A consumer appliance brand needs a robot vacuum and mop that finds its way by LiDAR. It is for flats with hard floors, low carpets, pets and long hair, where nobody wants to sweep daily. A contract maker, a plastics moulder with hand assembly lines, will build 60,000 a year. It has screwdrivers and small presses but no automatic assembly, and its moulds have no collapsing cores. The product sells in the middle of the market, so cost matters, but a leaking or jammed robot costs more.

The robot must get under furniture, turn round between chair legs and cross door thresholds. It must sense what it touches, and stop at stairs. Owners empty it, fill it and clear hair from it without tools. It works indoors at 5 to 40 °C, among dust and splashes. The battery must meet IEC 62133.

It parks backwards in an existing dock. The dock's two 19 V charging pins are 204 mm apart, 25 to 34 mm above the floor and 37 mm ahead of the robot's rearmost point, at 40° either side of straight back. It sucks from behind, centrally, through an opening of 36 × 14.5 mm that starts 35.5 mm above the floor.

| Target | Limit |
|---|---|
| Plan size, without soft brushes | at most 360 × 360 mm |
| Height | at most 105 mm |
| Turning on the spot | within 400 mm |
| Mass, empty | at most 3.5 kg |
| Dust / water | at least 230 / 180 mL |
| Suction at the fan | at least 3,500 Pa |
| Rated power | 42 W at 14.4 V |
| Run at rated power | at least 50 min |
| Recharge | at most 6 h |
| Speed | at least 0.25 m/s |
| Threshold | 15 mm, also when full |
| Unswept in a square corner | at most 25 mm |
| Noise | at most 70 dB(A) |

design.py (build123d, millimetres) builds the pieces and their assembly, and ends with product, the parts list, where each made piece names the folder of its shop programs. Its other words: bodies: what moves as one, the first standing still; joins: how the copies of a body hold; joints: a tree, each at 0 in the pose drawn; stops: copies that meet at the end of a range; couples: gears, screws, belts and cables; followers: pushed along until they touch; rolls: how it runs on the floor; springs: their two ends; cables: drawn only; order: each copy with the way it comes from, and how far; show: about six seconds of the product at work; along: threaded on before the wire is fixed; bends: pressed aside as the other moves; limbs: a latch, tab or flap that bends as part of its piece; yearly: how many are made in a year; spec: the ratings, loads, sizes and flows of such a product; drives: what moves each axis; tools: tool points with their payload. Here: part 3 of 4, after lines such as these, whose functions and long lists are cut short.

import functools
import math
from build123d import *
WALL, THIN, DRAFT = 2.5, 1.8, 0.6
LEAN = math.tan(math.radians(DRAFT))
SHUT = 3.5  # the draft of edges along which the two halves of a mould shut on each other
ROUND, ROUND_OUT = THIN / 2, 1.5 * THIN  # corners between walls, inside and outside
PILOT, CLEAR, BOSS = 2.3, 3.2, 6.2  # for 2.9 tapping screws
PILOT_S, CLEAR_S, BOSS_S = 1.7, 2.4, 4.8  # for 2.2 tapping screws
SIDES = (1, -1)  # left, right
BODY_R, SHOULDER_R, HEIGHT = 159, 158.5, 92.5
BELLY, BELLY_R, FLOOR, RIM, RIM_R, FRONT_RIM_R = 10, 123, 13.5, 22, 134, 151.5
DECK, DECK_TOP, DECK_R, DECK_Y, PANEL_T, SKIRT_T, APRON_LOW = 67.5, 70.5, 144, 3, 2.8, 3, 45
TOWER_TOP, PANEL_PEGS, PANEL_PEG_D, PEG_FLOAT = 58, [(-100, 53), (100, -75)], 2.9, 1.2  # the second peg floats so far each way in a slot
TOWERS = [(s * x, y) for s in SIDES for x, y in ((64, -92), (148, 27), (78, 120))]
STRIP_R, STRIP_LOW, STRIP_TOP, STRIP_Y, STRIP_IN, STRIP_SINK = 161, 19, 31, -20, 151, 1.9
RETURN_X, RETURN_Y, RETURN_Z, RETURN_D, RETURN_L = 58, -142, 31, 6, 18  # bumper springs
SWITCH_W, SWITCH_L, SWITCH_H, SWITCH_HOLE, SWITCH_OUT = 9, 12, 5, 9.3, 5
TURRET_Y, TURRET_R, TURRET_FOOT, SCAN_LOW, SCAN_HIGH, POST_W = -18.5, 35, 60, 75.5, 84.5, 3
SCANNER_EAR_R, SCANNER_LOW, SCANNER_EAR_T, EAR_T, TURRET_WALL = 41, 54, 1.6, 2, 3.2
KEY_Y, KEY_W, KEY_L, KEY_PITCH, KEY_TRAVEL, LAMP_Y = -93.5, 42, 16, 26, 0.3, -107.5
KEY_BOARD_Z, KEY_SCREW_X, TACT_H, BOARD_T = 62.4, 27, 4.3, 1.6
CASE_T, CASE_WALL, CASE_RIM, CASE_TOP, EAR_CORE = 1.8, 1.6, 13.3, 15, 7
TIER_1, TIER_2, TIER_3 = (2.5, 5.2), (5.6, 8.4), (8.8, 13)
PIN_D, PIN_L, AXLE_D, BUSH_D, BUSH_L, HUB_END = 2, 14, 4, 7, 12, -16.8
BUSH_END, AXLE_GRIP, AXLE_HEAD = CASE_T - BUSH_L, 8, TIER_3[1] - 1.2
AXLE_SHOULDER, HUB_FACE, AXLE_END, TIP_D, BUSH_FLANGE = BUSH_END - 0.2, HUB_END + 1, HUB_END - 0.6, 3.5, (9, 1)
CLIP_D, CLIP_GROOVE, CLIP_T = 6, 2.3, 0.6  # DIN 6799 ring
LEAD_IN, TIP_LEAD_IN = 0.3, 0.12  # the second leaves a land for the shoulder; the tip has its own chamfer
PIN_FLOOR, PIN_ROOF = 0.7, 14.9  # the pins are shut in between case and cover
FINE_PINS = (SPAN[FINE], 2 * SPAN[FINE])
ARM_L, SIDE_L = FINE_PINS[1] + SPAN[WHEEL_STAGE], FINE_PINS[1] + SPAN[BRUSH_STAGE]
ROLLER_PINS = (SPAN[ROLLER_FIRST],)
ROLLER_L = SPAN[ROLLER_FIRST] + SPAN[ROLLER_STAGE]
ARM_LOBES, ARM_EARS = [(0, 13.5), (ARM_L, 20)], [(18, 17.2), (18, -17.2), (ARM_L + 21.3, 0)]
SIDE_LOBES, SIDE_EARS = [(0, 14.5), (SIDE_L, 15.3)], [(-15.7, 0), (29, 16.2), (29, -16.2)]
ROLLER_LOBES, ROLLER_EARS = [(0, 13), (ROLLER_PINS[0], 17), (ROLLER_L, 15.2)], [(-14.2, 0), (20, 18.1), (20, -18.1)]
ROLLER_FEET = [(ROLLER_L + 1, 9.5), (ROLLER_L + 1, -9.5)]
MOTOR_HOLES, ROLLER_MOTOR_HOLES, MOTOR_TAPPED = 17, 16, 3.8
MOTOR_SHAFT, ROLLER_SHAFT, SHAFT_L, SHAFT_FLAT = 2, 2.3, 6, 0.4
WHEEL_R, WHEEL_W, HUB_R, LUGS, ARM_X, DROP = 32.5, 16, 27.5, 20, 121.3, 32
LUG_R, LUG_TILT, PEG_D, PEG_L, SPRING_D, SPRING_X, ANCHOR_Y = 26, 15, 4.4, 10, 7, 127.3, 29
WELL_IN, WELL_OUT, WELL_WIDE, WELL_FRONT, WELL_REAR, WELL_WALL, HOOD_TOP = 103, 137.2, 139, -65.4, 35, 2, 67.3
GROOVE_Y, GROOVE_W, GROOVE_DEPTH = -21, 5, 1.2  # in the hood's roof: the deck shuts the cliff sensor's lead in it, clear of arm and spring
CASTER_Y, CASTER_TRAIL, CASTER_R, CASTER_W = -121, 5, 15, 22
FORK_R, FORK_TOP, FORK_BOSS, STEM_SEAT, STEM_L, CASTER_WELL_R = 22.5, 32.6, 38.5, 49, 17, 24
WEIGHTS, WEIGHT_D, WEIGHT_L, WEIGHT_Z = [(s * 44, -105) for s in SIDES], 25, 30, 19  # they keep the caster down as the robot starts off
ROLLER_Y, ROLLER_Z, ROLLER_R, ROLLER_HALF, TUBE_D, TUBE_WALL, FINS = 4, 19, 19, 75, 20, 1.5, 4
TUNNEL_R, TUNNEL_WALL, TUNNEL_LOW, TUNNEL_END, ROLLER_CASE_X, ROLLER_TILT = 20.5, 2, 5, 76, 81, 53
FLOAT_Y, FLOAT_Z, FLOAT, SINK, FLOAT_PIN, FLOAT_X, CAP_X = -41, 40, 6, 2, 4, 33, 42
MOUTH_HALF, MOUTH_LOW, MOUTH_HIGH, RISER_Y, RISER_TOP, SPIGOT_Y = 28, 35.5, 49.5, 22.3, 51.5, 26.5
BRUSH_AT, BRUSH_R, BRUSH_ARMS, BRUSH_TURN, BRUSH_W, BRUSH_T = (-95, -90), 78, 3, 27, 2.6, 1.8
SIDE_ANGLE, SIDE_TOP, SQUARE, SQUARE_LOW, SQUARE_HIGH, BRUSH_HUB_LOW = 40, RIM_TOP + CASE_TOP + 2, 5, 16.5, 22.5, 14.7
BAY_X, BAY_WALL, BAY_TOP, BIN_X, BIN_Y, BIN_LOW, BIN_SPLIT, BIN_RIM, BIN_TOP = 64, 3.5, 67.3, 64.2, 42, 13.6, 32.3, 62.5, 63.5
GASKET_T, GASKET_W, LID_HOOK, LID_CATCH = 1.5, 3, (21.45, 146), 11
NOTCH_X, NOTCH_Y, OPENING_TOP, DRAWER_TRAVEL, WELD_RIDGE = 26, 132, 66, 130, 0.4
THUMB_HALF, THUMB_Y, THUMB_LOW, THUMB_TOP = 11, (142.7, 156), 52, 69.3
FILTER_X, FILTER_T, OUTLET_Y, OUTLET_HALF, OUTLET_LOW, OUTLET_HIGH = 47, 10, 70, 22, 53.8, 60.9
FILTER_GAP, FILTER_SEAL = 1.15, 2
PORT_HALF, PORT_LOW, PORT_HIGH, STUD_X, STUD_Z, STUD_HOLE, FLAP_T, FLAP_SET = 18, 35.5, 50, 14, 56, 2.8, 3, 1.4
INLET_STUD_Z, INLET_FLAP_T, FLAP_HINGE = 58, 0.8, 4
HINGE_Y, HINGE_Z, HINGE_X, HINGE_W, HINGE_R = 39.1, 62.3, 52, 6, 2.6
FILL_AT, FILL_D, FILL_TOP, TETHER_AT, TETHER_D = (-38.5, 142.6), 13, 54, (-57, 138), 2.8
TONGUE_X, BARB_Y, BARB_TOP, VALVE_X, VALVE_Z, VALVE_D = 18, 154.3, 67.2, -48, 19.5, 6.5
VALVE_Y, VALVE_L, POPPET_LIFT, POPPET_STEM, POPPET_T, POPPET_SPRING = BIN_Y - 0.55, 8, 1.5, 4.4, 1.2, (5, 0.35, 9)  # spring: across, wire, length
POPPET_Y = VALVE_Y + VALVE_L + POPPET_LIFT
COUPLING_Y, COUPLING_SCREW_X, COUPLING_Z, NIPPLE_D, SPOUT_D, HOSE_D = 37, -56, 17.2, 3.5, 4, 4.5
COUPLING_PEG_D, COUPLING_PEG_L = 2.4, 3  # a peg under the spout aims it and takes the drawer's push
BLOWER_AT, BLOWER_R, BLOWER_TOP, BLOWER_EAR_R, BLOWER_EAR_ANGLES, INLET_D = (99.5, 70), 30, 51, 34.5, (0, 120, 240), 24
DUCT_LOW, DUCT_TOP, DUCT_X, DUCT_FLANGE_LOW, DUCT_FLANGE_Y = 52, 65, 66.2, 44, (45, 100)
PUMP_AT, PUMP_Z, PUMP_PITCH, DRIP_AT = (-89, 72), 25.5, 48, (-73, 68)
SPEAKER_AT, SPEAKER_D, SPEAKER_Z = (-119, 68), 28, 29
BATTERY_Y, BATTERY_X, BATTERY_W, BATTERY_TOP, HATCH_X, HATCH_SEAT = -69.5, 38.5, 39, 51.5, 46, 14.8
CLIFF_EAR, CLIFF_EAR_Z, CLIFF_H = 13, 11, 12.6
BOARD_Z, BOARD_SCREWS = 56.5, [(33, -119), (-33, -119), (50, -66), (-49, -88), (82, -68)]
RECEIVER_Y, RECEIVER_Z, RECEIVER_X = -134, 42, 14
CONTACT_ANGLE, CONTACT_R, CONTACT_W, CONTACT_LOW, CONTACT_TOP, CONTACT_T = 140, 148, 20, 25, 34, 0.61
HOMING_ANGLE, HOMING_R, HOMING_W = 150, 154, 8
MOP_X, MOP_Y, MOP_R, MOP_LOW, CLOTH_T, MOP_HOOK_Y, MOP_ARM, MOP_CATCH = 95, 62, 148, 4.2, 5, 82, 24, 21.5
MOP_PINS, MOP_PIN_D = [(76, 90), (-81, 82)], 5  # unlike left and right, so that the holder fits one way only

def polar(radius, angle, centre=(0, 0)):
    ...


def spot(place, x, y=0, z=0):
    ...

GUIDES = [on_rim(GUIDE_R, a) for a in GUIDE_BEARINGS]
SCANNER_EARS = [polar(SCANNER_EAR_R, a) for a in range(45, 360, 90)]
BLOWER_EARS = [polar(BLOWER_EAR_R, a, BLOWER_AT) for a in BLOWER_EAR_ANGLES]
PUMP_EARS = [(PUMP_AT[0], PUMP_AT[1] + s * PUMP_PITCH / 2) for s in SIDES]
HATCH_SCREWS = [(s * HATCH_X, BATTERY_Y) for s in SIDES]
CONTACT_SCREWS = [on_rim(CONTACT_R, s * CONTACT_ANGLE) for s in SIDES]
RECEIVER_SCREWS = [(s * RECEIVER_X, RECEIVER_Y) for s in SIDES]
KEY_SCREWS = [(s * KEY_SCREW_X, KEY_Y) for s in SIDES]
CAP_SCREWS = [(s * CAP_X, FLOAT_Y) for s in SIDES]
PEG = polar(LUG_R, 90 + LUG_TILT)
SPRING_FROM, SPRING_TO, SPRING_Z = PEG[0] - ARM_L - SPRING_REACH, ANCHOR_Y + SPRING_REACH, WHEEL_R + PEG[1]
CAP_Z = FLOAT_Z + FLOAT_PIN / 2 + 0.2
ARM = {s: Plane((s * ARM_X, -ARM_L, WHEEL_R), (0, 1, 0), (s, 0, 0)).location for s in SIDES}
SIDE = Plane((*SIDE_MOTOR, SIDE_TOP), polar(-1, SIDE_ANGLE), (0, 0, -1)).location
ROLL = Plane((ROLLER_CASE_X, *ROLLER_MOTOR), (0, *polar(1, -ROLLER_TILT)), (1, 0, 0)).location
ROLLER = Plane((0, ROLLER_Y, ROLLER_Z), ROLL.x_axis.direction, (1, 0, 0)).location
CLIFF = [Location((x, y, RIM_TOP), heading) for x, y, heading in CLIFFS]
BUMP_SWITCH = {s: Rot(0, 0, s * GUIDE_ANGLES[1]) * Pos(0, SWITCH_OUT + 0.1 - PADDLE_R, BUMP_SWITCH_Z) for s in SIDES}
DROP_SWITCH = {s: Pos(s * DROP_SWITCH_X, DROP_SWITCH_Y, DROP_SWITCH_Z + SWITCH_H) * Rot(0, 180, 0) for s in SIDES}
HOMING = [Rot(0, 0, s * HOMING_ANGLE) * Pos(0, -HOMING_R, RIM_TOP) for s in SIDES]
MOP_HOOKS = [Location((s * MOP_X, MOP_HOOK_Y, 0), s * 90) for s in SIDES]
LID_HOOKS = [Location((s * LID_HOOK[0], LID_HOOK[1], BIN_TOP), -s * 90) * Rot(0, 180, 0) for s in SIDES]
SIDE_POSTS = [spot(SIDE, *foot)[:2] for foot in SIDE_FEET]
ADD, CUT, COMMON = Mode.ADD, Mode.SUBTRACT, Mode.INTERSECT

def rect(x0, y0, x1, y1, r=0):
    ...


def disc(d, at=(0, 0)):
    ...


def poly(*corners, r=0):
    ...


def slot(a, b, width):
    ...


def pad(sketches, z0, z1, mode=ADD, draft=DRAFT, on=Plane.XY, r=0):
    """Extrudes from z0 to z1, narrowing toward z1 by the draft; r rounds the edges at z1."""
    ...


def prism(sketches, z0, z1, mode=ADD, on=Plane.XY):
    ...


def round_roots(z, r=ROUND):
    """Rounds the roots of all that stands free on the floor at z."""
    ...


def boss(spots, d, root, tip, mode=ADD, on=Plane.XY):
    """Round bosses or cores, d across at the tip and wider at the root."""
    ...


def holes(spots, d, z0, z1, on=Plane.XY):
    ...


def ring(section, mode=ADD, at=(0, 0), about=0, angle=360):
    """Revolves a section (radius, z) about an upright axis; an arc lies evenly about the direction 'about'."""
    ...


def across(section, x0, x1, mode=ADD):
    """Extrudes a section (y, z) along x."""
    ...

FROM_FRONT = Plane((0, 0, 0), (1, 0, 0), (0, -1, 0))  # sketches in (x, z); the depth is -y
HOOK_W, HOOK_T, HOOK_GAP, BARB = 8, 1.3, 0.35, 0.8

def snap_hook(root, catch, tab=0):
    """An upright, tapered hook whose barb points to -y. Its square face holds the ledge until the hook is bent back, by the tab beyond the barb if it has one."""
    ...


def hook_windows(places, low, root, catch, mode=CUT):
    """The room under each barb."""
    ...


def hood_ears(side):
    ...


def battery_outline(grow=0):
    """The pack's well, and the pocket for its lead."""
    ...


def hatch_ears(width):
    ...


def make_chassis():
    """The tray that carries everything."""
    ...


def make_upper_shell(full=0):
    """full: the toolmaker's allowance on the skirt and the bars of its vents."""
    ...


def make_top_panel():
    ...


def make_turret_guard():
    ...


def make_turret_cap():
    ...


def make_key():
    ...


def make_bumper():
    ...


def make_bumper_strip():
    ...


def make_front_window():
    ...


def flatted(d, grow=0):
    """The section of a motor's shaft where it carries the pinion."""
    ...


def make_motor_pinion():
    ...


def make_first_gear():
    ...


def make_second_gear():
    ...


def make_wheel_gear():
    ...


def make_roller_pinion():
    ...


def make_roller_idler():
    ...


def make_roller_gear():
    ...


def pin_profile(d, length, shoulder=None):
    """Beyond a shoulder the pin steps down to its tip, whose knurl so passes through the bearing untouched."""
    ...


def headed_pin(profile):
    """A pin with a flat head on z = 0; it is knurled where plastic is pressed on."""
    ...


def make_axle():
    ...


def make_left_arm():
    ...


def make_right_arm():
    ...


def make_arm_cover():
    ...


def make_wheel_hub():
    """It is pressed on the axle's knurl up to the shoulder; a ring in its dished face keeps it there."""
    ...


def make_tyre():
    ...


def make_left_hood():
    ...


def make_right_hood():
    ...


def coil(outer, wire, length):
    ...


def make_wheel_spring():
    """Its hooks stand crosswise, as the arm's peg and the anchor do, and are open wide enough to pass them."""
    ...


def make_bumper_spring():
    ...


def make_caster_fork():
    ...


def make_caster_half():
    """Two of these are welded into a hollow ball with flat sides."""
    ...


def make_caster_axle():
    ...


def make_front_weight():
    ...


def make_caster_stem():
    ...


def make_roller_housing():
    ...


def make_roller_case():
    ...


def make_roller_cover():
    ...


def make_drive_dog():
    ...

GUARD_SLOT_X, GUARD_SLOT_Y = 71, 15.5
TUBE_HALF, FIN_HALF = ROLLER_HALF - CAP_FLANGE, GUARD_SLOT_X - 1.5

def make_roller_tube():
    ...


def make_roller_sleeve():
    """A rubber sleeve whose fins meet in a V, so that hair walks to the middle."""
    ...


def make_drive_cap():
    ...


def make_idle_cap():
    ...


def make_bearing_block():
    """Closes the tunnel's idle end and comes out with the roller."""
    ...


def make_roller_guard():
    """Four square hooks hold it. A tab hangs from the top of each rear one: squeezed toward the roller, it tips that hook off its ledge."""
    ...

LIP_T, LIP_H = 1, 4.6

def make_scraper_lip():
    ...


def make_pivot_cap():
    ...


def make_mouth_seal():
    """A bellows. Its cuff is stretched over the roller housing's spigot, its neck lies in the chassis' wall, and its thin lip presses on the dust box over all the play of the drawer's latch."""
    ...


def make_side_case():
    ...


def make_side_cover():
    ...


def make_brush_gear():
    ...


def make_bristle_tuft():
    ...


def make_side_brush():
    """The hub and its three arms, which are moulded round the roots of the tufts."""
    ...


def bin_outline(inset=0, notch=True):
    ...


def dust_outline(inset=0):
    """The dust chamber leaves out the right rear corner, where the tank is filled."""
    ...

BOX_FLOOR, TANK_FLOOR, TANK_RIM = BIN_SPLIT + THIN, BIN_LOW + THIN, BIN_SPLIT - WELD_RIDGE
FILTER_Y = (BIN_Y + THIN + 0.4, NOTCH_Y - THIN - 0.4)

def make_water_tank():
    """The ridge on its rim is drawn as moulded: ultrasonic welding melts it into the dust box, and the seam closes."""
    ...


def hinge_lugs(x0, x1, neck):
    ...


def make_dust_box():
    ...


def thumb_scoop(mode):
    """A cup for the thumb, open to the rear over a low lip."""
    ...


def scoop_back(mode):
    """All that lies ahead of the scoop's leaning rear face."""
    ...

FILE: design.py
def make_bin_lid():
    """Its rear tongue is the drawer's latch: the thumb presses the scoop down. Its two hooks let go when their tabs are pressed apart."""
    top = BIN_TOP + THIN
    with BuildPart() as lid:
        prism(bin_outline(notch=False) - rect(-80, NOTCH_Y, -NOTCH_X - THIN, 180, 2), BIN_TOP, top)
        pad([rect(x - 0.7, BIN_Y + 8, x + 0.7, NOTCH_Y - 5, 0.6) for x in (-56, -23, 23)], BIN_TOP, BIN_TOP - 5)  # they keep it flat on the gasket
        round_roots(BIN_TOP, 0.7)
        prism([rect(s * TONGUE_X, NOTCH_Y + 0.5, s * (TONGUE_X + 2), 170) for s in SIDES] + [rect(1 - THUMB_HALF, NOTCH_Y + 1.5, THUMB_HALF - 1, THUMB_Y[0] - 2.8, 1.5)], BIN_TOP, top, CUT)
        with BuildPart():
            prism(rect(-TONGUE_X, NOTCH_Y, TONGUE_X, 170), BIN_TOP, top)
            pad(rect(-THUMB_HALF - 1.7, THUMB_Y[0] - 1.7, THUMB_HALF + 1.7, 165, 2), BIN_TOP, THUMB_LOW - 1.7, draft=1)
            round_roots(BIN_TOP)
            scoop_back(COMMON)
        thumb_scoop(CUT)
        for s in SIDES:
            across([(BARB_Y - 5, top), (BARB_Y - 0.8, BARB_TOP), (BARB_Y, BARB_TOP), (BARB_Y, top)], s * 13, s * (TONGUE_X - 1))
        hinge_lugs(HINGE_X - HINGE_W - 0.3, HINGE_X - 0.3, poly((HINGE_Y, HINGE_Z), (HINGE_Y + HINGE_R, HINGE_Z), (HINGE_Y + HINGE_R, BIN_TOP), (BIN_Y + 1, BIN_TOP), (BIN_Y + 1, top), (HINGE_Y, HINGE_Z + HINGE_R)))
        holes([(HINGE_Y, HINGE_Z)], PIN_D + 0.2, -BIN_X, BIN_X, Plane.YZ)
        hook_windows(LID_HOOKS, -THIN - 1, 0, LID_CATCH + 0.05)
        add([place * snap_hook(0, LID_CATCH + 0.05, 4) for place in LID_HOOKS])
    return lid.part


def make_lid_gasket():
    """A frame on the box's rim, with bars over the filter and the clean side's rear wall."""
    rear = FILTER_Y[1]
    with BuildPart() as gasket:
        bars = rect(FILTER_X - 2, BIN_Y + 1, FILTER_X + FILTER_T + 2, rear) + rect(NOTCH_X + 1, rear - 0.6, BIN_X - 1, rear + GASKET_W)
        prism(dust_outline() - dust_outline(GASKET_W) + bars, 0, GASKET_T)
    return gasket.part


def make_filter_seal():
    """Foam on each end of the filter: squeezed by a third, it seals the slot and holds the filter in with about 6 N."""
    with BuildPart() as seal:
        prism(rect(0, 0, FILTER_T, BIN_RIM - BOX_FLOOR, 0.5), 0, FILTER_SEAL)
    return seal.part


HINGE_PROFILE = pin_profile(PIN_D, 2 * HINGE_W)


def make_hinge_pin():
    return headed_pin(HINGE_PROFILE)


def make_fill_plug():
    """It is peeled out by its upright tab, and stays on its tether."""
    r, eye = FILL_D / 2, (TETHER_AT[0] - FILL_AT[0], TETHER_AT[1] - FILL_AT[1])
    with BuildPart() as plug:
        ring([(0, 1.3), (r + 1.5, 1.3), (r + 1.5, 0), (r + 0.15, 0), (r + 0.15, -THIN), (r + 0.35, -THIN - 0.4), (r - 0.5, -4), (r - 1.2, -4), (r - 1.2, 0), (0, 0)])
        prism([slot((0, 0), eye, 3), disc(TETHER_D + 3.2, eye)], 0, 1)
        across(rect(-6, -2, 6, BIN_TOP + 1 - FILL_TOP, 2) & rect(-6, 1, 6, 20), 2.5, 4.5)
        holes([eye], TETHER_D - 0.1, 0, 1)
        holes([(-2, 2.5)], 0.6, 0, 1.3)  # lets air in as the tank empties
    return plug.part


def make_tank_valve():
    """A grommet that seals round the coupling's spout; its inner end is the poppet's seat."""
    r, spout = VALVE_D / 2, SPOUT_D / 2
    with BuildPart() as valve:
        ring([(spout + 0.3, 0), (r + 0.8, 0), (r + 0.8, 1), (r + 0.2, 1), (r + 0.2, 3), (r + 0.6, 3.1), (r - 0.05, 5.5), (r - 0.15, VALVE_L), (spout + 0.2, VALVE_L), (spout + 0.2, 3.4), (spout - 0.2, 3), (spout - 0.2, 0.6)])
    return valve.part


def make_valve_poppet():
    """Its spring shuts it on the grommet; as the drawer goes home the spout lifts it by its three fins."""
    with BuildPart() as poppet:
        prism(disc(VALVE_D - 0.5), 0, POPPET_T)
        boss([(0, 0)], 3.6, POPPET_T, POPPET_T + 1.5)
        pad(rect(0, -0.4, SPOUT_D / 2 + 0.05, 0.4), 0, -POPPET_STEM, on=[Rot(0, 0, a) for a in (0, 120, 240)])
    return poppet.part


def make_valve_spring():
    return coil(*POPPET_SPRING)


def flap_studs():
    """They are pulled through the box's wall until their barbs spring out behind it."""
    r = STUD_HOLE / 2
    for s in SIDES:
        ring([(0, 0), (r + 0.1, 0), (r + 0.1, -2), (r + 0.6, -2.1), (r - 0.4, -3.5), (0, -3.5)], at=(s * STUD_X, 0))


def make_emptying_flap():
    """It is moulded leaning into its seat, which it so presses with 0.15 N, and bends below its studs when the dock sucks."""
    half, low = PORT_HALF + 2.5, PORT_LOW - 2.5 - STUD_Z
    with BuildPart() as flap:
        across([(3.5, 0), (3.5, FLAP_T), (-FLAP_HINGE, FLAP_T), (low, FLAP_T - FLAP_SET), (low, -FLAP_SET), (-FLAP_HINGE, 0)], -half - 1, half + 1)
        prism(rect(-half, low, half, 3.5, 2), -FLAP_T, FLAP_T, COMMON)
        flap_studs()
    return flap.part


def make_inlet_flap():
    """A limp leaf inside the inlet: the blower's air lifts it, and the dirt's weight shuts it."""
    half = MOUTH_HALF + 2.5
    with BuildPart() as flap:
        prism(rect(-half, BOX_FLOOR + ROUND - INLET_STUD_Z, half, 3, 2), 0, INLET_FLAP_T)
        prism(rect(-half, -3, half, 3, 2), 0, 2)
        flap_studs()
    return flap.part


SPOUT_END = POPPET_Y - POPPET_STEM
SPOUT_BORE = [(0, COUPLING_Y), (0.65, COUPLING_Y), (0.65, SPOUT_END - 3), (1.25, SPOUT_END - 1), (1.25, SPOUT_END), (0, SPOUT_END)]


def spout_bore(mode):
    with BuildPart(mode=Mode.PRIVATE) as bore:
        ring(SPOUT_BORE)
    add(Pos(VALVE_X, 0, VALVE_Z) * Rot(-90, 0, 0) * bore.part, mode=mode)


def make_water_coupling():
    top = VALVE_Z
    with BuildPart() as coupling:
        prism(slot((COUPLING_SCREW_X, COUPLING_Y), (VALVE_X, COUPLING_Y), 5.6), COUPLING_Z, top)
        boss([(VALVE_X, COUPLING_Y)], NIPPLE_D, top, top + 9)
        boss([(VALVE_X, COUPLING_Y)], COUPLING_PEG_D, COUPLING_Z, COUPLING_Z - COUPLING_PEG_L)
        boss([(VALVE_X, VALVE_Z)], SPOUT_D - 0.1, -COUPLING_Y, -SPOUT_END, on=FROM_FRONT)
        holes([(VALVE_X, COUPLING_Y)], 1.6, top - 0.8, top + 9)
        spout_bore(CUT)
        holes([(COUPLING_SCREW_X, COUPLING_Y)], CLEAR_S, COUPLING_Z, top)
    return coupling.part


# ---- Air duct, mop, hatch and contacts ----
def duct_passage(mode):
    with BuildPart() as passage:
        pad(rect(OUTLET_Y - OUTLET_HALF - 0.7, OUTLET_LOW - 0.2, OUTLET_Y + OUTLET_HALF + 0.7, DUCT_TOP - 1.5), DUCT_X - 1, BLOWER_AT[0] + 17, on=Plane.YZ)
        prism(rect(DUCT_X - 20, 30, BLOWER_AT[0] + 17 - THIN, 110), DUCT_LOW, DUCT_TOP, COMMON)
        prism([poly((BLOWER_AT[0] + 3, OUTLET_Y + s * 24), (BLOWER_AT[0] + 18, OUTLET_Y + s * 24), (BLOWER_AT[0] + 18, OUTLET_Y + s * 9)) for s in SIDES], DUCT_LOW, DUCT_TOP, CUT)
        fillet(passage.edges().filter_by_position(Axis.X, DUCT_X, BLOWER_AT[0] + 17), ROUND)
    add(passage.part, mode=mode)


def make_blower_duct():
    x, half = BLOWER_AT[0], OUTLET_HALF + 2.6
    outline = poly((DUCT_X - 2, OUTLET_Y - half), (x + 5, OUTLET_Y - half), (x + 17, OUTLET_Y - half + 12), (x + 17, OUTLET_Y + half - 12), (x + 5, OUTLET_Y + half), (DUCT_X - 2, OUTLET_Y + half))
    with BuildPart() as duct:
        pad(outline, DUCT_LOW, DUCT_TOP)
        fillet(duct.edges().group_by(Axis.Z)[-1].sort_by(Axis.X)[1:], ROUND_OUT)
        for end in (DUCT_TOP, DUCT_FLANGE_LOW):  # the flange behind the seal
            pad(rect(DUCT_X - 2, DUCT_FLANGE_Y[0], DUCT_X + THIN, DUCT_FLANGE_Y[1]), DUCT_LOW, end)
        prism(rect(DUCT_X - 5, 30, DUCT_X, 110), DUCT_FLANGE_LOW, DUCT_TOP, CUT)
        with BuildPart():  # the plate on the blower, with a rounded root to the walls
            prism(rect(DUCT_X - 5, 30, x + 45, 110), DUCT_LOW, DUCT_LOW + 1.6)
            pad(outline, DUCT_LOW, DUCT_LOW + 4)
            round_roots(DUCT_LOW + 1.6)
            prism(disc(2 * BLOWER_R - 4, BLOWER_AT) + [slot(polar(24, a, BLOWER_AT), at, 7) for a, at in zip(BLOWER_EAR_ANGLES, BLOWER_EARS)], DUCT_LOW, DUCT_TOP, COMMON)
        prism([disc(7, at) for at in BLOWER_EARS], BLOWER_TOP, DUCT_LOW)
        fillet(duct.edges().filter_by(Axis.Y).filter_by_position(Axis.Z, DUCT_LOW, DUCT_LOW).filter_by_position(Axis.X, DUCT_X + 1, DUCT_X + 2).sort_by(SortBy.LENGTH)[-1], ROUND)
        duct_passage(CUT)
        holes([BLOWER_AT], INLET_D + 1, DUCT_LOW, OUTLET_LOW + 1)
        holes(BLOWER_EARS, CLEAR, BLOWER_TOP, DUCT_LOW + 1.6)
    return duct.part


INLET_SEAL, OUTLET_SEAL, MUFFLER_T, MUFFLER_ANGLE, MUFFLER_Z = 1.5, 3, 5, 109.5, 46


def make_inlet_seal():
    with BuildPart() as seal:
        prism(disc(INLET_D + 14) - disc(INLET_D + 2), 0, INLET_SEAL)
    return seal.part


def make_outlet_seal():
    opening = (OUTLET_Y - OUTLET_HALF, OUTLET_LOW, OUTLET_Y + OUTLET_HALF, OUTLET_HIGH)
    with BuildPart() as seal:  # a slip film faces the foam
        prism(rect(DUCT_FLANGE_Y[0], DUCT_FLANGE_LOW, DUCT_FLANGE_Y[1], DUCT_TOP, 2) - rect(*opening, 2), 0, OUTLET_SEAL)
    return seal.part


def make_muffler():
    """Open-cell foam on the vents opposite the blower's nozzle. It stands clear of the nozzle, and the blower's room has further vents beside it."""
    with BuildPart() as foam:
        prism(rect(-16, -15, 16, 15, 2), 0, MUFFLER_T)
    return foam.part


def mop_outline(inset=0):
    with BuildSketch() as sketch:
        Circle(MOP_R - inset)
        add(rect(inset - MOP_X, MOP_Y + inset, MOP_X - inset, 170), mode=COMMON)
        fillet(sketch.vertices(), 8 - inset)
    return sketch.sketch


def mop_slits(mode):
    """They free a length of each side wall as a spring."""
    for s in SIDES:
        end = MOP_HOOK_Y - HOOK_W / 2 - 0.5
        pad(rect(s * (MOP_X - 5), end - 1.5, s * (MOP_X - 2.45), MOP_HOOK_Y + MOP_ARM), BELLY, MOP_LOW, mode, 1)
        pad(rect(s * (MOP_X - 4.5), end - 1.9, s * (MOP_X + 1), end), BELLY, MOP_LOW, mode, SHUT)


def make_mop_holder():
    """A tray under the belly; its front trough spreads the water over the cloth. Two pins locate it, and two hooks hold it until their pads are squeezed."""
    floor = MOP_LOW + 2.8
    with BuildPart() as holder:
        pad(mop_outline(), BELLY, MOP_LOW, draft=1)
        pad(mop_outline(2.5), BELLY, floor, CUT, 1)
        pad([rect(1 - MOP_X, MOP_Y + 11, MOP_X - 1, MOP_Y + 12.6)] + [rect(x - 0.8, MOP_Y + 12, x + 0.8, math.sqrt((MOP_R - 1) ** 2 - x * x)) for x in (-45, -15, 15, 45)], floor, BELLY - 0.5)
        holes([(x, DRIP_AT[1]) for x in range(-50, 51, 20)], 1.5, MOP_LOW, floor)
        pad([rect(s * (MOP_X - 1), MOP_HOOK_Y + HOOK_W / 2 + 1, s * (MOP_X + 1), MOP_HOOK_Y + 14, 0.8) for s in SIDES], BELLY, MOP_LOW, draft=1)
        mop_slits(CUT)
        add([place * snap_hook(BELLY, MOP_CATCH + 0.05) for place in MOP_HOOKS])
        for at in MOP_PINS:
            r = MOP_PIN_D / 2
            ring([(1.1, floor), (r + 0.1, floor), (r, FLOOR + 0.5), (r - 0.6, FLOOR + 1.5), (1.2, FLOOR + 1.5)], at=at)
    return holder.part


def make_mop_cloth():
    """A little thicker than the gap under its holder, which so presses it on the floor."""
    with BuildPart() as cloth:
        prism(mop_outline(-1), 0, CLOTH_T)
    return cloth.part


def make_battery_hatch():
    with BuildPart() as hatch:
        prism(battery_outline(0.15) + hatch_ears(7.8), BELLY, BELLY + 3)
        boss(HATCH_SCREWS, 7.6, BELLY + 3, HATCH_SEAT)
        boss(HATCH_SCREWS, 4.8, BELLY, HATCH_SEAT - 1.6, CUT)
        holes(HATCH_SCREWS, CLEAR_S, BELLY, HATCH_SEAT)
    return hatch.part


CONTACT_OUT, CONTACT_TAB, CONTACT_BEND = BODY_R - CONTACT_R - 0.2, 6, 1


def make_charging_contact():
    """An angle: its tab lies on z = 0 round the screw, and its face hangs down toward -y."""
    low = CONTACT_LOW - CONTACT_TOP
    with BuildPart() as contact:
        across(rect(-CONTACT_OUT, -20, 20, CONTACT_T, CONTACT_BEND + CONTACT_T) - rect(CONTACT_T - CONTACT_OUT, -21, 21, 0, CONTACT_BEND), -CONTACT_W / 2, CONTACT_W / 2)
        prism(rect(-CONTACT_W, -20, CONTACT_W, CONTACT_TAB), low, 5, COMMON)
        holes([(0, 0)], CLEAR, 0, CONTACT_T)
    return contact.part


# ---- Boards ----
MAIN_OUTLINE = [(-40, -56), (88, -56), (88, -85), (57, -85), (57, -112), (42, -127), (-42, -127), (-57, -112), (-57, -82), (-40, -82)]
BATTERY_PEG = (82.32, -78.5)  # of a Micro-Fit 3.0 socket
KEY_OUTLINE = [(-31, KEY_Y + 7), (31, KEY_Y + 7), (31, KEY_Y - 16), (-31, KEY_Y - 16)]
RECEIVER_OUTLINE = [(-18, RECEIVER_Y + 7), (18, RECEIVER_Y + 7), (18, RECEIVER_Y - 7), (-18, RECEIVER_Y - 7)]


def board(outline, screws, d):
    with BuildPart() as bare:
        prism(poly(*outline), 0, BOARD_T)
        holes(screws, d, 0, BOARD_T)
    return bare.part


def make_main_board():
    with BuildPart() as main:
        add(board(MAIN_OUTLINE, BOARD_SCREWS, CLEAR))
        holes([BATTERY_PEG], 3, 0, BOARD_T)
    return main.part


def make_key_board():
    return board(KEY_OUTLINE, KEY_SCREWS, CLEAR_S)


def make_receiver_board():
    return board(RECEIVER_OUTLINE, RECEIVER_SCREWS, CLEAR_S)


# ---- Bought parts ----
def screw(d, length, head, high, point=True):
    """A pan head screw with a cross recess."""
    r = d / 2
    tip = [(0.2 * r, -length), (r, 0.8 * d - length)] if point else [(r - 0.3, -length), (r, 0.3 - length)]
    with BuildPart() as part:
        ring([(0, -length), *tip, (r, 0), (head / 2, 0), (head / 2, 0.55 * high), (0.33 * head, high), (0, high)])
        prism(rect(-0.25 * head, -0.3, 0.25 * head, 0.3) + rect(-0.3, -0.25 * head, 0.3, 0.25 * head), high / 2, high, CUT)
    return part.part


def dowel(d, length):
    with BuildPart() as pin:
        prism(disc(d), 0, length)
        chamfer(pin.edges().filter_by(GeomType.CIRCLE), d / 10)
    return pin.part


def tube(outer, inner, length):
    return coil(outer, (outer - inner) / 2, length)


def flanged_bush():
    r, bore, (flange, high) = BUSH_D / 2, AXLE_D / 2 + 0.02, BUSH_FLANGE
    with BuildPart() as bush:
        ring([(bore, 0), (flange / 2, 0), (flange / 2, high), (r, high), (r, BUSH_L - LEAD_IN), (r - LEAD_IN, BUSH_L), (bore + LEAD_IN, BUSH_L), (bore, BUSH_L - LEAD_IN)])
    return bush.part


def e_ring():
    with BuildPart() as clip:
        prism(disc(CLIP_D) - disc(CLIP_GROOVE) - poly((0, -0.97), (1, -0.97), (CLIP_D, -3), (CLIP_D, 3), (1, 0.97), (0, 0.97)), 0, CLIP_T)
    return clip.part


def motor_can(d, length, collar, shaft, pitch, encoder=False):
    """A brushed can motor behind its face at z = 0, with two M2.5 holes and two tags."""
    with BuildPart() as can:
        prism(disc(d), -length, 0)
        chamfer(can.edges().filter_by(GeomType.CIRCLE), 0.6)
        prism(disc(collar), -length - 1, 1.6)
        holes([(0, 0)], d - 9, 3 - length, -4)
        if encoder:
            prism(disc(d - 2), -length - 2.6, -length - 1)  # Hall board
            prism(rect(7, -4, 10.4, 4), -length - 6.6, -length - 2.6)  # its socket
        else:
            prism([rect(s * (d / 2 - 3), -1.2, s * (d / 2 - 2.5), 1.2) for s in SIDES], -length - 3, -length)
        holes([(0, 0)], shaft + 0.06, -length - 3, 2)
        holes([(0, s * pitch / 2) for s in SIDES], 2.5, -MOTOR_TAPPED, 0)
    return can.part


def motor_rotor(d, length, shaft, encoder=False):
    with BuildPart() as rotor:
        prism(disc(shaft), -length - 5.5 * encoder, TIER_1[0] - 0.3)
        prism(flatted(shaft), 0, SHAFT_L)
        prism(disc(d - 9.6), 3.1 - length, -4.1)
        if encoder:
            prism(disc(12), -length - 5.5, -length - 3.4)  # magnet disc
    return rotor.part


WHEEL_MOTOR, ROLLER_CAN, SIDE_CAN = (24.4, 30.8), (27.7, 38), (32, 19.5)
SCANNER_MOTOR_X = -50


def make_scanner_base():
    with BuildPart() as base:
        prism(disc(63), SCANNER_LOW, TURRET_FOOT)
        prism([slot(polar(30, a), polar(SCANNER_EAR_R, a), 8) for a in range(45, 360, 90)], TURRET_FOOT - SCANNER_EAR_T, TURRET_FOOT)
        prism(slot((-25, 0), (SCANNER_MOTOR_X, 0), 27), TURRET_FOOT - 3, TURRET_FOOT)
        prism(disc(24.4, (SCANNER_MOTOR_X, 0)), TURRET_FOOT - 14, TURRET_FOOT - 3)
        prism(disc(12, (SCANNER_MOTOR_X, 0)), TURRET_FOOT, TURRET_FOOT + 4)
        prism(disc(62), TURRET_FOOT, DECK)
        prism(rect(-48, -19, -38, -12), SCANNER_LOW + 1, TURRET_FOOT)  # socket
        holes([(0, 0)], 32.1, TURRET_FOOT, DECK)
        holes([(0, 0)], 36, TURRET_FOOT, TURRET_FOOT + 2)
        holes(SCANNER_EARS, CLEAR, SCANNER_LOW, TURRET_FOOT)
    return base.part


def make_scanner_head():
    eye = (SCAN_LOW + SCAN_HIGH) / 2
    with BuildPart() as head:
        ring([(0, TURRET_FOOT + 0.1), (17.8, TURRET_FOOT + 0.1), (17.8, TURRET_FOOT + 1.9), (16, TURRET_FOOT + 1.9), (16, DECK + 0.5), (30, DECK + 0.5), (30, HEIGHT - 5.5), (28.5, HEIGHT - 4), (0, HEIGHT - 4)])
        prism([disc(6, (-12, eye)), rect(3, eye - 3.5, 17, eye + 3.5, 2)], 22, 31, CUT, Rot(0, 0, -70) * FROM_FRONT.location)  # laser and camera
    return head.part


NOZZLE_X, NOZZLE_Y, NOZZLE_Z = 33, -19.5, -9.5


def make_blower_scroll():
    """z = 0 is the face round the inlet; the motor and its board hang below."""
    ears = [polar(BLOWER_EAR_R, a) for a in BLOWER_EAR_ANGLES]
    with BuildPart() as scroll:
        prism(disc(2 * BLOWER_R) + rect(0, NOZZLE_Y - 10.5, NOZZLE_X, NOZZLE_Y + 10.5), 2 * NOZZLE_Z, 0)
        prism([slot(polar(BLOWER_R - 2, a), at, 7) for a, at in zip(BLOWER_EAR_ANGLES, ears)], -EAR_T, 0)
        prism(disc(32), -24, -19)
        prism(rect(-17, -14, 17, 14, 3), -25.5, -24)
        prism(disc(2 * BLOWER_R - 3) + rect(0, NOZZLE_Y - 9, NOZZLE_X, NOZZLE_Y + 9), -17.5, -1.5, CUT)
        holes([(0, 0)], INLET_D, -2, 0)
        holes([(0, 0)], 3.06, -24, -17)
        holes(ears, CLEAR, -EAR_T, 0)
    return scroll.part


def make_blower_impeller():
    with BuildPart() as impeller:
        prism(disc(3), -23.9, -12)
        prism(disc(47), -17.2, -16)
        prism(poly((10, 0), (17, 5), (20, 11.5), (19.2, 11.9), (16.3, 5.6), (9.5, 0.7)), -16, -3.2, on=[Rot(0, 0, a) for a in range(0, 360, 40)])
        prism(disc(47) - disc(INLET_D), -3.2, -2)
    return impeller.part


def make_pump():
    with BuildPart() as pump:
        prism(slot((0, -PUMP_PITCH / 2), (0, PUMP_PITCH / 2), 8), 0, EAR_T)
        prism(rect(-8, -19, 8, -2, 2), 0, 16)
        prism(disc(15, (0, 8)), 2, -19, on=FROM_FRONT)
        prism([disc(3.6, (0, y)) - disc(1.6, (0, y)) for y in (-14.5, -6.5)], 16, 22)
        holes([(0, s * PUMP_PITCH / 2) for s in SIDES], CLEAR, 0, EAR_T)
    return pump.part


def make_battery():
    """Four 18650 cells, two by two, sleeved with their protection board."""
    with BuildPart() as pack:
        across(rect(-19, -19, 19, 19, 9.3), 0.8 - BATTERY_X, BATTERY_X - 0.8)
        across(rect(-16, -14, -7, -10), BATTERY_X - 6, BATTERY_X, CUT)  # the socket of its lead lies next to the hatch
    return pack.part


def make_switch_body():
    with BuildPart() as body:
        prism(rect(-SWITCH_W / 2, 0, SWITCH_W / 2, SWITCH_L, 0.8), 0, SWITCH_H)
        holes([(0, SWITCH_H / 2)], 2.6, -7, 0, FROM_FRONT)
        holes([(0, SWITCH_HOLE)], CLEAR_S, 0, SWITCH_H)
    return body.part


def make_switch_plunger():
    with BuildPart() as plunger:
        prism(disc(2.5, (0, SWITCH_H / 2)), -2.5, SWITCH_OUT, on=FROM_FRONT)
    return plunger.part


def make_tact_body():
    with BuildPart() as body:
        prism(rect(-3, -3, 3, 3), 0, 3.4)
        holes([(0, 0)], 3.6, 3.4 - 1 - KEY_TRAVEL, 3.4)
    return body.part


def make_tact_stem():
    with BuildPart() as stem:
        prism(disc(3.5), 2.4, TACT_H)
    return stem.part

def make_cliff_sensor():
    with BuildPart() as sensor:
        prism(rect(-9, -3.5, 9, 3.5, 1), 0, CLIFF_H)
        prism(rect(-7, -2.5, 7, 2.5, 1), -2.3, 0)
        prism(slot((8, 0), (CLIFF_EAR, 0), 5.6), CLIFF_EAR_Z, CLIFF_H)
        prism(rect(-0.4, -3, 0.4, 3), -2.3, -1.3, CUT)
        holes([(CLIFF_EAR, 0)], CLEAR_S, 0, CLIFF_H)
    return sensor.part


def make_homing_receiver():
    with BuildPart() as receiver:
        prism(rect(-HOMING_W / 2, -4.4, HOMING_W / 2, 4, 1), 0, HOMING_W)
        prism(disc(2.5), -2.4, 0)
    return receiver.part


def make_speaker():
    r = SPEAKER_D / 2
    with BuildPart() as speaker:
        ring([(0, -3.5), (7, -3.5), (7, -1), (r - 2.2, 0), (r, 0), (r, 2), (r - 1.5, 2), (5, 0.6), (0, 1.4)])
    return speaker.part


def make_filter():
    front, rear = FILTER_Y[0] + FILTER_GAP, FILTER_Y[1] - FILTER_GAP
    with BuildPart() as pack:
        across(rect(front, BOX_FLOOR, rear, BIN_RIM), FILTER_X, FILTER_X + FILTER_T)
        pleats = [poly((x, y - 1.8), (x + way * 7, y), (x, y + 1.8)) for k in range(19) for x, way, y in ((FILTER_X, 1, front + 4.6 + 4 * k), (FILTER_X + FILTER_T, -1, front + 6.6 + 4 * k))]
        prism(pleats, BOX_FLOOR + 2, BIN_RIM - 2, CUT)
        prism(rect(FILTER_X - 12, (front + rear) / 2 - 8, FILTER_X + 1, (front + rear) / 2 + 8, 1), BIN_RIM - 2, BIN_RIM - 0.8)  # pull tab
    return pack.part


TRAINS = [ARM[1], ARM[-1], SIDE]  # left wheel, right wheel, side brush
ARMS = TRAINS[:2]
UPSIDE_DOWN, ALONG_Y = Rot(180, 0, 0), Rot(-90, 0, 0)
SWITCHES = [BUMP_SWITCH[1], BUMP_SWITCH[-1], DROP_SWITCH[1], DROP_SWITCH[-1]]
TACTS = [Pos(s * KEY_PITCH / 2, KEY_Y, KEY_BOARD_Z + BOARD_T) for s in SIDES]
WASHER_T = 0.5
SPRING_PEGS = [ARM[s] * Pos(PEG[0], s * PEG[1], PEG_L) for s in SIDES] + [Pos(s * SPRING_X, ANCHOR_Y, SPRING_Z + 4) for s in SIDES]
BLOWER = Pos(*BLOWER_AT, BLOWER_TOP)
BEARING = ROLLER * Pos(0, 0, -ROLLER_HALF - 5)
FACING_AFT = Plane((0, 0, 0), (-1, 0, 0), (0, 1, 0)).location
REAR_WALL = Pos(0, NOTCH_Y - LEAN * (BIN_RIM - STUD_Z), STUD_Z) * Rot(-DRAFT, 0, 0) * FACING_AFT
FRONT_WALL = Pos(0, BIN_Y + THIN + LEAN * (BIN_RIM - INLET_STUD_Z), INLET_STUD_Z) * Rot(DRAFT, 0, 0) * FACING_AFT
FILTER_ENDS = [Pos(FILTER_X, FILTER_Y[0] + FILTER_GAP, BOX_FLOOR) * FROM_FRONT.location, Pos(FILTER_X + FILTER_T, FILTER_Y[1] - FILTER_GAP, BOX_FLOOR) * FACING_AFT]
MUFFLER = Rot(0, 0, MUFFLER_ANGLE) * Pos(0, MUFFLER_T + SKIRT_T + 0.4 - BODY_R, MUFFLER_Z) * FROM_FRONT.location
BRUSH = Location((*BRUSH_AT, 0), BRUSH_TURN)
TUFTS = [Rot(0, 0, k * 360 / BRUSH_ARMS) for k in range(BRUSH_ARMS)]

if __name__ == "__main__":
    screw_m, screw_l, screw_s, screw_sl = screw(2.9, 9.5, 5.5, 2.4), screw(2.9, 13, 5.5, 2.4), screw(2.2, 6.5, 4.2, 1.8), screw(2.2, 9.5, 4.2, 1.8)
    motor_screw, gear_pin, hinge_pin, bush = screw(2.5, 5, 5, 2.1, False), dowel(PIN_D, PIN_L), make_hinge_pin(), flanged_bush()
    motor_pinion, first_gear, second_gear, wheel_gear, axle = make_motor_pinion(), make_first_gear(), make_second_gear(), make_wheel_gear(), make_axle()
    arm_cover, wheel_hub, tyre, wheel_spring, bumper_spring = make_arm_cover(), make_wheel_hub(), make_tyre(), make_wheel_spring(), make_bumper_spring()
    wheel_motor, wheel_rotor = motor_can(*WHEEL_MOTOR, 6.4, MOTOR_SHAFT, MOTOR_HOLES, True), motor_rotor(*WHEEL_MOTOR, MOTOR_SHAFT, True)
    switch, plunger, tact, stem, cliff = make_switch_body(), make_switch_plunger(), make_tact_body(), make_tact_stem(), make_cliff_sensor()
    pivot_cap, contact, homing, caster_half, washer, weight = make_pivot_cap(), make_charging_contact(), make_homing_receiver(), make_caster_half(), tube(6, 2.7, WASHER_T), make_front_weight()
    axle_ring, tuft, filter_seal = e_ring(), make_bristle_tuft(), make_filter_seal()
    assembly = Compound(children=[
        Location() * make_chassis(),  # Chassis-1
        Location() * make_upper_shell(),  # Upper shell-1
        Location() * make_top_panel(),  # Top panel-1
        *[Pos(*at, TOWER_TOP - WALL) * UPSIDE_DOWN * screw_m for at in TOWERS],  # Shell screw
        Pos(0, TURRET_Y) * make_turret_guard(),  # Turret guard-1
        Pos(0, TURRET_Y, HEIGHT - 0.5) * make_turret_cap(),  # Turret cap-1
        Pos(0, TURRET_Y) * make_scanner_base(),  # Scanner base-1
        Pos(0, TURRET_Y) * make_scanner_head(),  # Scanner head-1
        *[Pos(x, y + TURRET_Y, TURRET_FOOT - SCANNER_EAR_T) * UPSIDE_DOWN * screw_m for x, y in SCANNER_EARS],  # Scanner screw
        Pos(0, KEY_Y) * make_key(),  # Key-1
        Pos(0, 0, KEY_BOARD_Z) * make_key_board(),  # Key board-1
        *[place * tact for place in TACTS],  # Key switch
        *[place * stem for place in TACTS],  # Key switch stem
        *[Pos(*at, KEY_BOARD_Z) * UPSIDE_DOWN * screw_s for at in KEY_SCREWS],  # Key board screw
        Location() * make_bumper(),  # Bumper-1
        Location() * make_bumper_strip(),  # Bumper strip-1
        Location() * make_front_window(),  # Front window-1
        *[Pos(*at, STRIP_LOW + STRIP_SINK) * UPSIDE_DOWN * screw_sl for at in GUIDES],  # Strip screw
        *[Pos(s * RETURN_X, RETURN_Y, RETURN_Z) * ALONG_Y * bumper_spring for s in SIDES],  # Bumper spring
        *[place * switch for place in SWITCHES],  # Switch
        *[place * plunger for place in SWITCHES],  # Switch plunger
        *[place * Pos(0, SWITCH_HOLE, SWITCH_H) * screw_sl for place in SWITCHES],  # Switch screw
        ARM[1] * make_left_arm(),  # Left arm-1
        ARM[-1] * make_right_arm(),  # Right arm-1
        *[place * arm_cover for place in ARMS],  # Arm cover
        *[place * wheel_motor for place in ARMS],  # Wheel motor
        *[place * wheel_rotor for place in ARMS],  # Wheel motor rotor
        *[place * motor_pinion for place in TRAINS],  # Motor pinion
        *[place * Pos(FINE_PINS[0], 0) * first_gear for place in TRAINS],  # First gear
        *[place * Pos(FINE_PINS[1], 0) * second_gear for place in TRAINS],  # Second gear
        *[place * Pos(x, 0, PIN_FLOOR) * gear_pin for place, xs in zip([*TRAINS, ROLL], [FINE_PINS, FINE_PINS, (*FINE_PINS, SIDE_L), ROLLER_PINS]) for x in xs],  # Gear pin
        *[place * Pos(0, s * pitch / 2, CASE_T) * motor_screw for place, pitch in zip([*TRAINS, ROLL], [MOTOR_HOLES] * 3 + [ROLLER_MOTOR_HOLES]) for s in SIDES],  # Motor screw
        *[place * Pos(*at, CASE_TOP) * screw_s for place, ears in zip([*TRAINS, ROLL], [ARM_EARS, ARM_EARS, SIDE_EARS, ROLLER_EARS]) for at in ears],  # Cover screw
        *[place * Pos(ARM_L, 0) * wheel_gear for place in ARMS],  # Wheel gear
        *[place * Pos(x, 0, AXLE_HEAD) * axle for place, x in zip([*ARMS, ROLL], (ARM_L, ARM_L, ROLLER_L))],  # Axle
        *[place * Pos(x, 0, BUSH_END) * bush for place, x in zip([*ARMS, ROLL], (ARM_L, ARM_L, ROLLER_L))],  # Bush
        *[place * Pos(ARM_L, 0) * wheel_hub for place in ARMS],  # Wheel hub
        *[place * Pos(ARM_L, 0, HUB_FACE - CLIP_T - 0.02) * axle_ring for place in ARMS],  # Axle ring
        *[place * Pos(ARM_L, 0) * tyre for place in ARMS],  # Tyre
        Location() * make_left_hood(),  # Left hood-1
        Location() * make_right_hood(),  # Right hood-1
        *[Pos(*at, WHEEL_R + WALL) * screw_m for s in SIDES for at in hood_ears(s)],  # Hood screw
        *[Pos(s * SPRING_X, SPRING_FROM, SPRING_Z) * ALONG_Y * Rot(0, 0, 90) * wheel_spring for s in SIDES],  # Wheel spring
        *[place * washer for place in SPRING_PEGS],  # Peg washer
        *[place * Pos(0, 0, WASHER_T) * screw_s for place in SPRING_PEGS],  # Peg screw
        Pos(0, CASTER_Y) * make_caster_fork(),  # Caster fork-1
        *[Pos(0, CASTER_Y - CASTER_TRAIL, CASTER_R) * Rot(0, s * 90, 0) * caster_half for s in SIDES],  # Caster half
        Pos(0, CASTER_Y - CASTER_TRAIL, CASTER_R) * Rot(0, 90, 0) * make_caster_axle(),  # Caster axle-1
        Pos(0, CASTER_Y, STEM_SEAT + 0.2) * make_caster_stem(),  # Caster stem-1
        *[Pos(*at, WEIGHT_Z) * weight for at in WEIGHTS],  # Front weight
        Location() * make_roller_housing(),  # Roller housing-1
        ROLL * make_roller_case(),  # Roller gear case-1
        ROLL * make_roller_cover(),  # Roller gear cover-1
        *[ROLL * Pos(*at, CASE_T) * screw_s for at in ROLLER_FEET],  # Roller case screw
        ROLL * motor_can(*ROLLER_CAN, 10, ROLLER_SHAFT, ROLLER_MOTOR_HOLES),  # Roller motor-1
        ROLL * motor_rotor(*ROLLER_CAN, ROLLER_SHAFT),  # Roller motor rotor-1
        ROLL * make_roller_pinion(),  # Roller pinion-1
        ROLL * Pos(ROLLER_PINS[0], 0) * make_roller_idler(),  # Roller idler gear-1
        ROLL * Pos(ROLLER_L, 0) * make_roller_gear(),  # Roller gear-1
        ROLL * Pos(ROLLER_L, 0) * make_drive_dog(),  # Drive dog-1
        ROLLER * make_roller_tube(),  # Roller tube-1
        ROLLER * make_roller_sleeve(),  # Roller sleeve-1
        ROLLER * Pos(0, 0, TUBE_HALF) * make_drive_cap(),  # Drive cap-1
        ROLLER * Pos(0, 0, -TUBE_HALF) * UPSIDE_DOWN * make_idle_cap(),  # Idle cap-1
        BEARING * tube(5.6, 4, 4),  # Bearing inner ring-1
        BEARING * tube(9, 5.8, 4),  # Bearing outer ring-1
        Location() * make_bearing_block(),  # Bearing block-1
        Location() * make_roller_guard(),  # Roller guard-1
        Pos(0, ROLLER_Y + GUARD_SLOT_Y, TUNNEL_LOW - LIP_H) * Rot(90, 0, 0) * make_scraper_lip(),  # Scraper lip-1
        Location() * make_mouth_seal(),  # Mouth seal-1
        *[Location((s * CAP_X, FLOAT_Y, CAP_Z), 90 - s * 90) * pivot_cap for s in SIDES],  # Pivot cap
        *[Pos(*at, CAP_Z + 2) * screw_m for at in CAP_SCREWS],  # Pivot screw
        SIDE * make_side_case(),  # Brush gear case-1
        SIDE * make_side_cover(),  # Brush gear cover-1
        SIDE * motor_can(*SIDE_CAN, 6.4, MOTOR_SHAFT, MOTOR_HOLES),  # Brush motor-1
        SIDE * motor_rotor(*SIDE_CAN, MOTOR_SHAFT),  # Brush motor rotor-1
        SIDE * Pos(SIDE_L, 0) * make_brush_gear(),  # Brush gear-1
        BRUSH * make_side_brush(),  # Side brush-1
        *[BRUSH * place * tuft for place in TUFTS],  # Bristle tuft
        *[Pos(*at, SIDE_TOP) * screw_m for at in SIDE_POSTS],  # Brush case screw
        Location() * make_water_tank(),  # Water tank-1
        Location() * make_dust_box(),  # Dust box-1
        Location() * make_bin_lid(),  # Bin lid-1
        Pos(0, 0, BIN_TOP - GASKET_T) * make_lid_gasket(),  # Lid gasket-1
        *[Pos(s * (HINGE_X + HINGE_W), HINGE_Y, HINGE_Z) * Rot(0, s * 90, 0) * hinge_pin for s in SIDES],  # Hinge pin
        Location() * make_filter(),  # Filter-1
        *[place * filter_seal for place in FILTER_ENDS],  # Filter seal
        Pos(*FILL_AT, FILL_TOP) * make_fill_plug(),  # Fill plug-1
        Pos(VALVE_X, VALVE_Y, VALVE_Z) * ALONG_Y * make_tank_valve(),  # Tank valve-1
        Pos(VALVE_X, POPPET_Y, VALVE_Z) * ALONG_Y * make_valve_poppet(),  # Valve poppet-1
        Pos(VALVE_X, POPPET_Y + POPPET_T, VALVE_Z) * ALONG_Y * make_valve_spring(),  # Valve spring-1
        FRONT_WALL * make_inlet_flap(),  # Inlet flap-1
        REAR_WALL * make_emptying_flap(),  # Emptying flap-1
        Location() * make_water_coupling(),  # Water coupling-1
        Pos(COUPLING_SCREW_X, COUPLING_Y, VALVE_Z) * screw_s,  # Coupling screw-1
        Pos(*PUMP_AT, PUMP_Z) * make_pump(),  # Pump-1
        *[Pos(*at, PUMP_Z + EAR_T) * screw_m for at in PUMP_EARS],  # Pump screw
        BLOWER * make_blower_scroll(),  # Blower-1
        BLOWER * make_blower_impeller(),  # Blower impeller-1
        Location() * make_blower_duct(),  # Blower duct-1
        BLOWER * make_inlet_seal(),  # Inlet seal-1
        Plane.YZ.offset(DUCT_X - OUTLET_SEAL).location * make_outlet_seal(),  # Outlet seal-1
        MUFFLER * make_muffler(),  # Muffler-1
        *[Pos(*at, DUCT_LOW + 1.6) * screw_l for at in BLOWER_EARS],  # Blower screw
        Location() * make_mop_holder(),  # Mop holder-1
        Location() * make_mop_cloth(),  # Mop cloth-1
        Pos(0, BATTERY_Y, BATTERY_TOP - 19.3) * make_battery(),  # Battery-1
        Location() * make_battery_hatch(),  # Battery hatch-1
        *[Pos(*at, HATCH_SEAT - 1.6) * UPSIDE_DOWN * screw_s for at in HATCH_SCREWS],  # Hatch screw
        *[Location((*at, CONTACT_TOP), s * CONTACT_ANGLE) * contact for s, at in zip(SIDES, CONTACT_SCREWS)],  # Charging contact
        *[Pos(*at, CONTACT_TOP + CONTACT_T) * screw_m for at in CONTACT_SCREWS],  # Contact screw
        Pos(0, 0, BOARD_Z) * make_main_board(),  # Main board-1
        *[Pos(*at, BOARD_Z + BOARD_T) * screw_m for at in BOARD_SCREWS],  # Board screw
        Pos(0, 0, RECEIVER_Z) * make_receiver_board(),  # Receiver board-1
        *[Pos(*at, RECEIVER_Z + BOARD_T) * screw_s for at in RECEIVER_SCREWS],  # Receiver screw
        *[place * cliff for place in CLIFF],  # Cliff sensor
        *[place * Pos(CLIFF_EAR, 0, CLIFF_H) * screw_s for place in CLIFF],  # Cliff screw
        *[place * homing for place in HOMING],  # Homing receiver
        Pos(*SPEAKER_AT, SPEAKER_Z) * make_speaker(),  # Speaker-1
    ])

UP, DOWN, LEFT, RIGHT, FORE, AFT = [0, 0, 1], [0, 0, -1], [1, 0, 0], [-1, 0, 0], [0, -1, 0], [0, 1, 0]
HANDS = [("left", 1, 1), ("right", -1, 2)]  # name, side, number of its copies
BLACK, GLOSS, GREY, IVORY, SOFT = "#1b1b1a plastic", "#141413 plastic", "#454440 plastic", "#e9e6dc plastic", "black rubber"


def copies(name, *numbers):
    return [f"{name}-{n}" for n in numbers]


def made(name, material, finish, **more):
    return {name: {"folder": name.lower().replace(" ", "_"), "material": material, "finish": finish, **more}}


def unit(names, bought, grams, finishes, **more):
    """A bought unit: its fixed part and, if it has one, its moving part."""
    return {name: {"bought": bought, "grams": g, "finish": finish, **(more if name == names[0] else {})} for name, g, finish in zip(names, grams, finishes)}


def tapped(pitch):
    return [{"male": False, "d": 2.5, "pitch": 0.45, "from": [0, s * pitch / 2, 0], "to": [0, s * pitch / 2, -MOTOR_TAPPED]} for s in SIDES]


def put(names, way=None, travel=40, **more):
    return {"put": names if isinstance(names, list) else [names], **({"from": way, "travel": travel} if way else {}), **more}


def hinge(name, on, at, axis, **more):
    return {"name": name, "type": "hinge", "on": on, "moves": name, "at": list(at), "axis": axis, **more}


def slide(name, on, at, axis, travel, **more):
    return {"name": name, "type": "slide", "on": on, "moves": name, "at": list(at), "axis": axis, "range": [0, travel], **more}


def mesh(follows, drive, stage, pinion_copy, wheel_copy):
    return {"follows": follows, "drive": drive, "ratio": -stage[2] / stage[1], "between": [pinion_copy, wheel_copy]}


def train_steps(n, motor, pins, way):
    """Pins and the two fine stages go into a case from its open side, the motor from behind."""
    return [put(copies("Gear pin", *pins), way, 20), put(motor, [-v for v in way]), put(copies("Motor screw", 2 * n - 1, 2 * n), way, 20),
            put(f"Motor pinion-{n}", way, 20), put(f"First gear-{n}", way, 20), put(f"Second gear-{n}", way, 20)]


def wheel_steps(hand, s, n):
    out, inward, title = [s, 0, 0], [-s, 0, 0], hand.title()
    return [
        {"group": f"{hand} output", "steps": [put(f"Wheel gear-{n}"), put(f"Axle-{n}", out)]},
        {"group": f"{hand} wheel", "steps": [put(f"Wheel hub-{n}"), put(f"Tyre-{n}", inward, 20)]},
        {"group": f"{hand} drive", "steps": [put(f"{title} arm-1"), put(f"Bush-{n}", inward, 20), *train_steps(n, [f"Wheel motor-{n}", f"Wheel motor rotor-{n}"], (2 * n - 1, 2 * n), out),
                                             put(f"@{hand} output", out), put(f"@{hand} wheel", inward, 30), put(f"Axle ring-{n}", FORE, 12),  # the wheel is pressed on while the axle's head is free for the anvil
                                             put(f"Arm cover-{n}", out, 20), put(copies("Cover screw", *range(3 * n - 2, 3 * n + 1)), out, 15),
                                             put(f"Peg washer-{n}", out, 15), put(f"Peg screw-{n}", out, 15)]},
        {"group": f"{hand} hood", "steps": [put(f"{title} hood-1"), put([f"Switch-{n + 2}", f"Switch plunger-{n + 2}"], DOWN), put(f"Switch screw-{n + 2}", DOWN)]},
        put(f"@{hand} drive", UP, 70), put(f"@{hand} hood", UP, 50), put(copies("Hood screw", *range(3 * n - 2, 3 * n + 1)), UP),
        put(f"Wheel spring-{n}", UP, 20), put(f"Peg washer-{n + 2}", UP, 15), put(f"Peg screw-{n + 2}", UP, 20)]  # the spring goes through the hood's roof onto the arm's peg, and is drawn back over its anchor


def cable(d, colour, *points, ends_on="chassis"):
    """A lead or hose through its points; the last one lies on the body that it ends on."""
    return {"d": d, "finish": colour, "through": [[ends_on if p is points[-1] else "chassis", list(p)] for p in points]}


# The main board's sockets: middle of the pins, direction of the row, pins, pitch.
# The upright ones are JST ZH and Molex PicoBlade, 5.6 high when mated, which leaves their 1 mm leads 3.8 to bend in under the deck. The power sockets lie flat and face out over an edge.
# Two sockets take the same plug only if their pins match; the others differ in series or by a spare pin.
SOCKETS = {"J1": ((BATTERY_PEG[0] - 4.32, BATTERY_PEG[1]), 270, 3, 3), "J2": ((71.5, -62.5), 180, 3, 2), "J3": ((53, -91.5), 270, 6, 1.5), "J4": ((-36, -72), 90, 6, 1.5), "J5": ((41, -62.5), 180, 2, 2),
           "J6": ((-35.5, -59.5), 0, 2, 1.5), "J7": ((61, -62.5), 180, 4, 2), "J8": ((-12.75, -59.5), 0, 5, 1.5), "J9": ((-28.25, -59.5), 0, 3, 1.5), "J10": ((-21.5, -59.5), 0, 2, 1.25),
           "J11": ((53, -104.75), 90, 7, 1.5), "J12": ((-53, -100.75), 270, 7, 1.5), "J13": ((-24, -122.5), 0, 4, 1.25), "J14": ((24.5, -116.5), 0, 4, 1.5), "J15": ((29, -59.5), 0, 4, 1.5)}
PLUGS = {3: (0, 9, 2.2), 2: (0, -6.5, 2.5), 1.5: (0, 0, 5.6), 1.25: (0, 0, 5.6)}  # by pitch: where a lead leaves its socket, from its pin; the plugs are not drawn
LOOM_Z, GROOVE_Z = DECK - 1.2, (HOOD_TOP - GROOVE_DEPTH + DECK) / 2
RED, DARK, YELLOW, BLUE, HOSE = "red plastic", "black plastic", "yellow plastic", "blue plastic", "clear"


def pin(socket, number):
    middle, way, count, pitch = SOCKETS[socket]
    return spot(Location((*middle, BOARD_Z + BOARD_T), way) * Pos(*PLUGS[pitch]), (number - (count + 1) / 2) * pitch)


def pair(d, colour, socket, pins, apart, *points, ends_on="chassis"):
    """A feed and its black return, side by side from two pins of a socket; a loom's signal cores run with them."""
    return [cable(d, tint, pin(socket, number), *[tuple(v + way * gap / 2 for v, gap in zip(p, apart)) for p in points], ends_on=ends_on)
            for tint, number, way in zip((colour, DARK), pins, SIDES)]


LEFT_LOOM = [(80, -35, 65.8), (87, -22, 66), (88, 10, 66), (90, 50, 66.2), (92, 70, 66.2), (93.5, 85, 66.2), (94.5, 96, 66)]
RIGHT_LOOM = [(-38, -53, 66), (-52, -44, 65), (-70, -36, 61), (-81, -10, 56), (-90, 36, 52)]
CROSS_LOOM = [(14, -55.5, 66), (0, -55, 65.5), (-14, -54.5, 65.5), (-28, -55, 65.8)]
